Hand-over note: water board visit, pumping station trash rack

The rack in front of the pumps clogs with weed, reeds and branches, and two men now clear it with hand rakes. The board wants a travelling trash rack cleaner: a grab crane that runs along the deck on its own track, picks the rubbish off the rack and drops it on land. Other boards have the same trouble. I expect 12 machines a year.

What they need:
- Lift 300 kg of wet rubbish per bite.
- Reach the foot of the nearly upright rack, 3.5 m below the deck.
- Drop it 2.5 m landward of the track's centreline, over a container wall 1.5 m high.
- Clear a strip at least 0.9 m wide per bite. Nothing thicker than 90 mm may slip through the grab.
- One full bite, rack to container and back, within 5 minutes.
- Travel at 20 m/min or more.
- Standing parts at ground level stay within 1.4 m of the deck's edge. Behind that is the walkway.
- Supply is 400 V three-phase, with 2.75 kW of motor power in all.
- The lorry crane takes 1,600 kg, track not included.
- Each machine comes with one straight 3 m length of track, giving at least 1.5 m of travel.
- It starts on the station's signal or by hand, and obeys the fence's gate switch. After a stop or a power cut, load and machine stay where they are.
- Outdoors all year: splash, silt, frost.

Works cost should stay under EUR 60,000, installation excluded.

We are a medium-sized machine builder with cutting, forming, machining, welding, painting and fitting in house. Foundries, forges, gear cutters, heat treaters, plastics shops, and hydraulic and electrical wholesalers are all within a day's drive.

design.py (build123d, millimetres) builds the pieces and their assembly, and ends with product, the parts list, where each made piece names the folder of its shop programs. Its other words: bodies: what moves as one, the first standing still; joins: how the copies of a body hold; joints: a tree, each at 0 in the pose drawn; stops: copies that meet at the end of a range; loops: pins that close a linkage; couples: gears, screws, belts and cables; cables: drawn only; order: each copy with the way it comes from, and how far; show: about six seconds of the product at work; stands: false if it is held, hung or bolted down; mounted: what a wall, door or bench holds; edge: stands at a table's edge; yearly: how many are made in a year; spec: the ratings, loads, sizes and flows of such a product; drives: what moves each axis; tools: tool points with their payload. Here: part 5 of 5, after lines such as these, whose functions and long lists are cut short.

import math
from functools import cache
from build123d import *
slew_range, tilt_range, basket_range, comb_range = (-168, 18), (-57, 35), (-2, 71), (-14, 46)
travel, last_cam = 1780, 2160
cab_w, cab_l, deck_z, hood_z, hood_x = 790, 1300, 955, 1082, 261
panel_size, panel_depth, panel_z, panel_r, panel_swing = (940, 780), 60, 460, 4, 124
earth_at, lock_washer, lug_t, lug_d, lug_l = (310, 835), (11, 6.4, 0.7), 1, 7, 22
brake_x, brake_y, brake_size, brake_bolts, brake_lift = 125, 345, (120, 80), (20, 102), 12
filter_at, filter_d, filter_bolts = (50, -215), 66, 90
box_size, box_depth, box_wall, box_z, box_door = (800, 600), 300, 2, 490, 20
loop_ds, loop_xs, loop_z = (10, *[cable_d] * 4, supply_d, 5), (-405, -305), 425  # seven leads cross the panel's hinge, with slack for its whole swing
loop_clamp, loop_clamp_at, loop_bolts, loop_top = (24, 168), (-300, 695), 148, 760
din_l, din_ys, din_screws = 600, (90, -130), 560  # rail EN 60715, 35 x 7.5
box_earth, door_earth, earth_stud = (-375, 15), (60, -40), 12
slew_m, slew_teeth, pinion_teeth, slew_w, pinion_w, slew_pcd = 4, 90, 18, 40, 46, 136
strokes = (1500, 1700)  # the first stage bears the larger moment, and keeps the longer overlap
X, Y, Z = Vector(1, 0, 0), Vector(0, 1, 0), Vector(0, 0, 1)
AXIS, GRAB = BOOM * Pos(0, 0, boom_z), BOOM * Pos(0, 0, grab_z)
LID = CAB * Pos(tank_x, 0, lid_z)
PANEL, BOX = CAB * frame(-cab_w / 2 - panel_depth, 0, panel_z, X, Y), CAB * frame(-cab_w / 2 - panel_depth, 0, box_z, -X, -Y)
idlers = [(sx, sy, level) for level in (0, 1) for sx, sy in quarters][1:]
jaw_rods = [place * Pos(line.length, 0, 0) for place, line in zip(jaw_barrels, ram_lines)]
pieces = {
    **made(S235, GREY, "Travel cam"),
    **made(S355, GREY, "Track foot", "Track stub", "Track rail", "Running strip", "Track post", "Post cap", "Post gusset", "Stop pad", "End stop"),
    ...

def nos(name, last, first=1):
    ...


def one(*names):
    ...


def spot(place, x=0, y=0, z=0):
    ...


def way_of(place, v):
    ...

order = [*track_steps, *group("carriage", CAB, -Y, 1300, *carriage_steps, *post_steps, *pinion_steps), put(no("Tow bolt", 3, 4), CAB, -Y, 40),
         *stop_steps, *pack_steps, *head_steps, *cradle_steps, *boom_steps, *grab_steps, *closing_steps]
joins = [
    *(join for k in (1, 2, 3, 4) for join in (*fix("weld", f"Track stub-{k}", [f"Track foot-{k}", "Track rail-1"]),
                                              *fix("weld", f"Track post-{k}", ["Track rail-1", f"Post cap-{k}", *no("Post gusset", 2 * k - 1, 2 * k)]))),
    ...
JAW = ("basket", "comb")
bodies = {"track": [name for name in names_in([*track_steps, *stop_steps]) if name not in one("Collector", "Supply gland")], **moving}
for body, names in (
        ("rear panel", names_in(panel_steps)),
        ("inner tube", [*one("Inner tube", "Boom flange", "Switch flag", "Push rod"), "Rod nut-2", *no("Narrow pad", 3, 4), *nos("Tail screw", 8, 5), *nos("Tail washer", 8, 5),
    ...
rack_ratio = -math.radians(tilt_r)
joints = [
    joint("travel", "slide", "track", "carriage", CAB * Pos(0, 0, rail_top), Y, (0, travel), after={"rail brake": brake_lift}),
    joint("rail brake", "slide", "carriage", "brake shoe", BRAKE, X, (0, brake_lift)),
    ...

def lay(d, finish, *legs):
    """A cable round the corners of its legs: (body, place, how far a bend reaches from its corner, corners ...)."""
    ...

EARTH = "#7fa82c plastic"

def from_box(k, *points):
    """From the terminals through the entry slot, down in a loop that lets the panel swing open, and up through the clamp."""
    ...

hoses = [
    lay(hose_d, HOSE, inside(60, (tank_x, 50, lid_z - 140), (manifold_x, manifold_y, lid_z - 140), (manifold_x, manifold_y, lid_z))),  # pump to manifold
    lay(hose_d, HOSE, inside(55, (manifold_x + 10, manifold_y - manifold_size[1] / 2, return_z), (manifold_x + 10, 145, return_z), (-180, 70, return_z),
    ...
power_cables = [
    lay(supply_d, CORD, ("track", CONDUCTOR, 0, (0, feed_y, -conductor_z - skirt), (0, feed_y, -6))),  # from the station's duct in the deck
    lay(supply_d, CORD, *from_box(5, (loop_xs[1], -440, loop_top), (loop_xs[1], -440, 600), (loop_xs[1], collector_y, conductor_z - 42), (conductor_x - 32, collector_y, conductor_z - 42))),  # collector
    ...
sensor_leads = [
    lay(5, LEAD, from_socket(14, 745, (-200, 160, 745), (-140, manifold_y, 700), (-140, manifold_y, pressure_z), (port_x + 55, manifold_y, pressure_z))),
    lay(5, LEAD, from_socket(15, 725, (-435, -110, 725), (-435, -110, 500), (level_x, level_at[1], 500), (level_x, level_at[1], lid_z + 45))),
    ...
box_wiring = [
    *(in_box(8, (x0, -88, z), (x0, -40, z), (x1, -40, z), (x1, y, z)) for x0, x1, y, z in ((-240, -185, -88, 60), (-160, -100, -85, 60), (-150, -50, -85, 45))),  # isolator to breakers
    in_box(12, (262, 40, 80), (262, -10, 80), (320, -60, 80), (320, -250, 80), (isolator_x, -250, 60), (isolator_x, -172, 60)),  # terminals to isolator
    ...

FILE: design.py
earth_leads = [
    lay(loop_ds[6], EARTH, *from_box(6, *((-cab_w / 2 - lock_washer[2] - lug_d / 2, -earth_at[0], z) for z in (loop_top, earth_at[1] - lug_l)))),  # carriage
    lay(5, EARTH, ("rear panel", BOX, 20, (97, 40, 30), (97, box_earth[1], 30), (*box_earth, 30), (*box_earth, earth_stud))),  # box
    lay(5, EARTH, ("rear panel", BOX, 30, (240, din_ys[0], 101), (240, din_ys[0], 150), (340, 20, 230), (*door_earth, 250), (*door_earth, box_depth + box_door - earth_stud)))]  # its door

# Supply: 400 V, three phases, 50 Hz, from the station's 16 A fuses through the conductor rail, its collector and a cable 10G2.5 to the isolator and the residual-current breaker.
#   Four poles carry phases and earth, four the two-channel loop of the fence's gate switch and stop button, and two the station's reset and start.
#   Earth: from the terminals to both motors, and by 6 mm2 leads to carriage, box and door; the station earths the track.
#   Pump motor, 4.7 A: motor breaker 1, contactor 1, cable 4G1.5.
#   Travel motor, 1.5 A, and its brake: motor breaker 2, reversing contactors 2 and 3, cable 7G1.5.
# Control: 24 V, 10 A, from the rail power supply. Coils and sensors plug into the plug box, which two trunks reach, 12G1 and 19 x 0.5.
#   Ten coils, 1.25 A each, two on at a time, for shoulder, extension, grab, slew, pump loading and rail brake: outputs 1 to 10, cables 3G0.75.
#   Contactors: outputs 11 to 13. Beacon: output 14. Box heater, 2.1 A: a fused terminal.
#   Two travel, two slew, two shoulder and one extension switch, oil level and heat: inputs 1 to 9, cables 4 x 0.34.
#   Travel encoder, by its own screened cable, and the slew motor's pulse sensor: counters on inputs 10 to 13, set by those switches.
#   Boom angle, boom length and oil pressure: analogue inputs 1 to 3.
#   Start button, the station's start and the mode switch: inputs 14 to 17. The ten jog keys of a plug-in pendant: inputs 18 to 27.
#   Stop button, in series with the pendant's and the station's loop: two channels to the safety relay, which cuts the contactors and the coils;
#   both brakes shut and the load valves hold. The reset button, or the station's, arms it again.
#   The carriage travels only with the boom level or higher and drawn in over the water, where its weight presses the drive wheel on the rail; the rail brake holds it at all other times.
#   The head slews only with the boom level or higher, and the controller keeps the grab within 3 m of the slew axis; the beacon warns of a start.
#   The telescope stops at the taught depth of the sill, or where its push passes 25 bar on the way down.
# Oil: 5.4 l/min at 200 bar, in DN8 hoses; the two jaw cylinders share one pair, of which the reels pay out 4.55 m at most.
#   Port reliefs: 60 bar for running the telescope out, so that its rods cannot buckle; 160 bar for the jaws, which the pressure switch stops at 145.
#   Each jaw is locked by its own check, and yields to a snag at 180 bar. The boom hangs on the holding valve in its cylinder, which yields at 230.
cables = [*hoses, *power_cables, *sensor_leads, *box_wiring, *earth_leads]

product = {
    "name": "Travelling trash rack cleaner",
    "yearly": 12,
    "pieces": pieces,
    "bodies": bodies,
    "joins": joins,
    "joints": joints,
    "stops": [{"joint": "travel", "at": at, "between": [f"Buffer-{k}", f"End stop-{k}"]} for k, at in ((1, 0), (2, travel))]
    + [{"joint": "rail brake", "at": at, "between": one("Brake shoe", name)} for at, name in ((0, "Track rail"), (brake_lift, "Rail brake"))]
    + [{"joint": "rear panel", "at": at, "between": one(*pair)} for at, *pair in ((0, "Rear panel", "Rear wall"), (panel_swing, "Control box", "End plate"))]
    + [{"joint": "slew", "at": at, "between": ["Slew vane-1", f"Slew stop-{k}"]} for k, at in zip((2, 1), slew_range)]
    + [{"joint": "shoulder", "at": at, "between": [f"Tilt piston-{k}", name]} for k, at, name in zip((2, 1), tilt_range, one("Lower barrel", "Tilt barrel"))]
    + [{"joint": f"extension {k}", "at": at, "between": one(f"{ram} rod", f"{ram} barrel")} for k, ram in ((1, "Feed"), (2, "Push")) for at in (0, strokes[k - 1])]
    + [{"joint": jaw, "at": at, "between": [f"Jaw rod-{k}", name]} for k, jaw, at, name in zip((1, 2), JAW, (basket_range[0], comb_range[1]), one("Jaw barrel", "Stop tube"))],
    "loops": [{"between": [f"{jaw} rod", jaw], "at": spot(place), "axis": way_of(place, Y)} for jaw, place in zip(JAW, jaw_rods)],
    "couples": [
        {"follows": "drive wheel", "drive": "travel", "friction": True, "between": one("Drive tyre", "Track rail")},
        *({"follows": f"load wheel {k}", "drive": "travel", "friction": True, "between": [f"Load wheel-{k}", f"Running strip-{2 - k % 2}"]} for k in range(1, 5)),
        *({"follows": f"side roller {k}", "drive": "travel", "friction": True, "between": [f"Roller tyre-{k}", f"Track rail-{level + 1}"]} for k, (_, _, level) in enumerate(idlers, 1)),
        {"follows": "slew pinion", "drive": "slew", "ratio": -slew_teeth / pinion_teeth, "between": one("Slew pinion", "Slew wheel")},
        {"follows": "rack", "drive": "shoulder", "ratio": rack_ratio, "between": one("Rack", "Sector rim")}],
    # The pump feeds the rail brake and the six axes after it, one valve at a time; their "brake" is a load-holding valve
    "drives": [
        {"joint": "travel", "by": one("Travel gearmotor", "Travel shaft"), "rated": 1100, "peak": 2200, "speed": 450, "brake": True},
        {"joint": "pump shaft", "by": one("Pump motor", "Pump motor rotor"), "rated": 14.8, "peak": 35, "speed": 8520},
        {"joint": "rail brake", "by": one("Rail brake", "Brake shoe"), "rated": 7500, "peak": 7500, "speed": 70},  # 60 bar, against its springs
        {"joint": "slew", "by": one("Slew motor", "Slew motor shaft"), "rated": 2000, "peak": 2400, "speed": 10, "brake": True},  # 100 and 120 bar
        {"joint": "shoulder", "by": one("Tilt barrel", "Tilt piston"), "rated": 30500, "peak": 33500, "speed": 3.1, "brake": True},  # 200 and 220 bar
        {"joint": "extension 1", "by": one("Feed rod", "Feed barrel"), "rated": 21500, "peak": 23500, "speed": 78, "brake": True},  # pulling in
        {"joint": "extension 2", "by": one("Push barrel", "Push rod"), "rated": 21500, "peak": 23500, "speed": 78, "brake": True},
        *({"joint": jaw, "by": [f"Jaw barrel-{k}", f"Jaw rod-{k}"], "rated": 1550, "peak": 1700, "speed": 17, "brake": True} for k, jaw in enumerate(JAW, 1))],  # 145 and 160 bar
    "tools": [{"on": "Head tray-1", "at": spot(GRAB, 2100, 0, -100), "payload_kg": 300}],
    "cables": cables,
    "order": order,
    "show": [
        {"move": {"slew": 14, "shoulder": -48, "basket": 68, "rail brake": brake_lift}, "seconds": 0.7},
        {"move": {"travel": 900}, "seconds": 0.7},
        {"move": {"shoulder": 17, "rail brake": 0}, "seconds": 0.6},
        {"move": {"extension 1": 1200, "extension 2": 1600}, "seconds": 0.9},
        {"move": {"basket": basket_range[0], "comb": comb_range[1]}, "seconds": 0.5},
        {"move": {"extension 1": 0, "extension 2": 0}, "seconds": 0.9},
        {"move": {"shoulder": -53}, "seconds": 0.7},
        {"move": {"slew": -162}, "seconds": 1.1},
        {"move": {"basket": 68, "comb": 2}, "seconds": 0.5}],
    "stands": False,
    "mounted": nos("Track foot", 4),
    "edge": [1, 0, cab_w / 2 + 35],
    "spec": {"grams": 1440000, "volts": 400, "watts": 2750, "hot": {"Box heater-1": 70},
             "flows": [{"of": "oil", "bar": 0.1, "in": spot(LID, *filter_at, -165), "out": spot(LID, 30, 0, -195), "bore": 20}]},
}
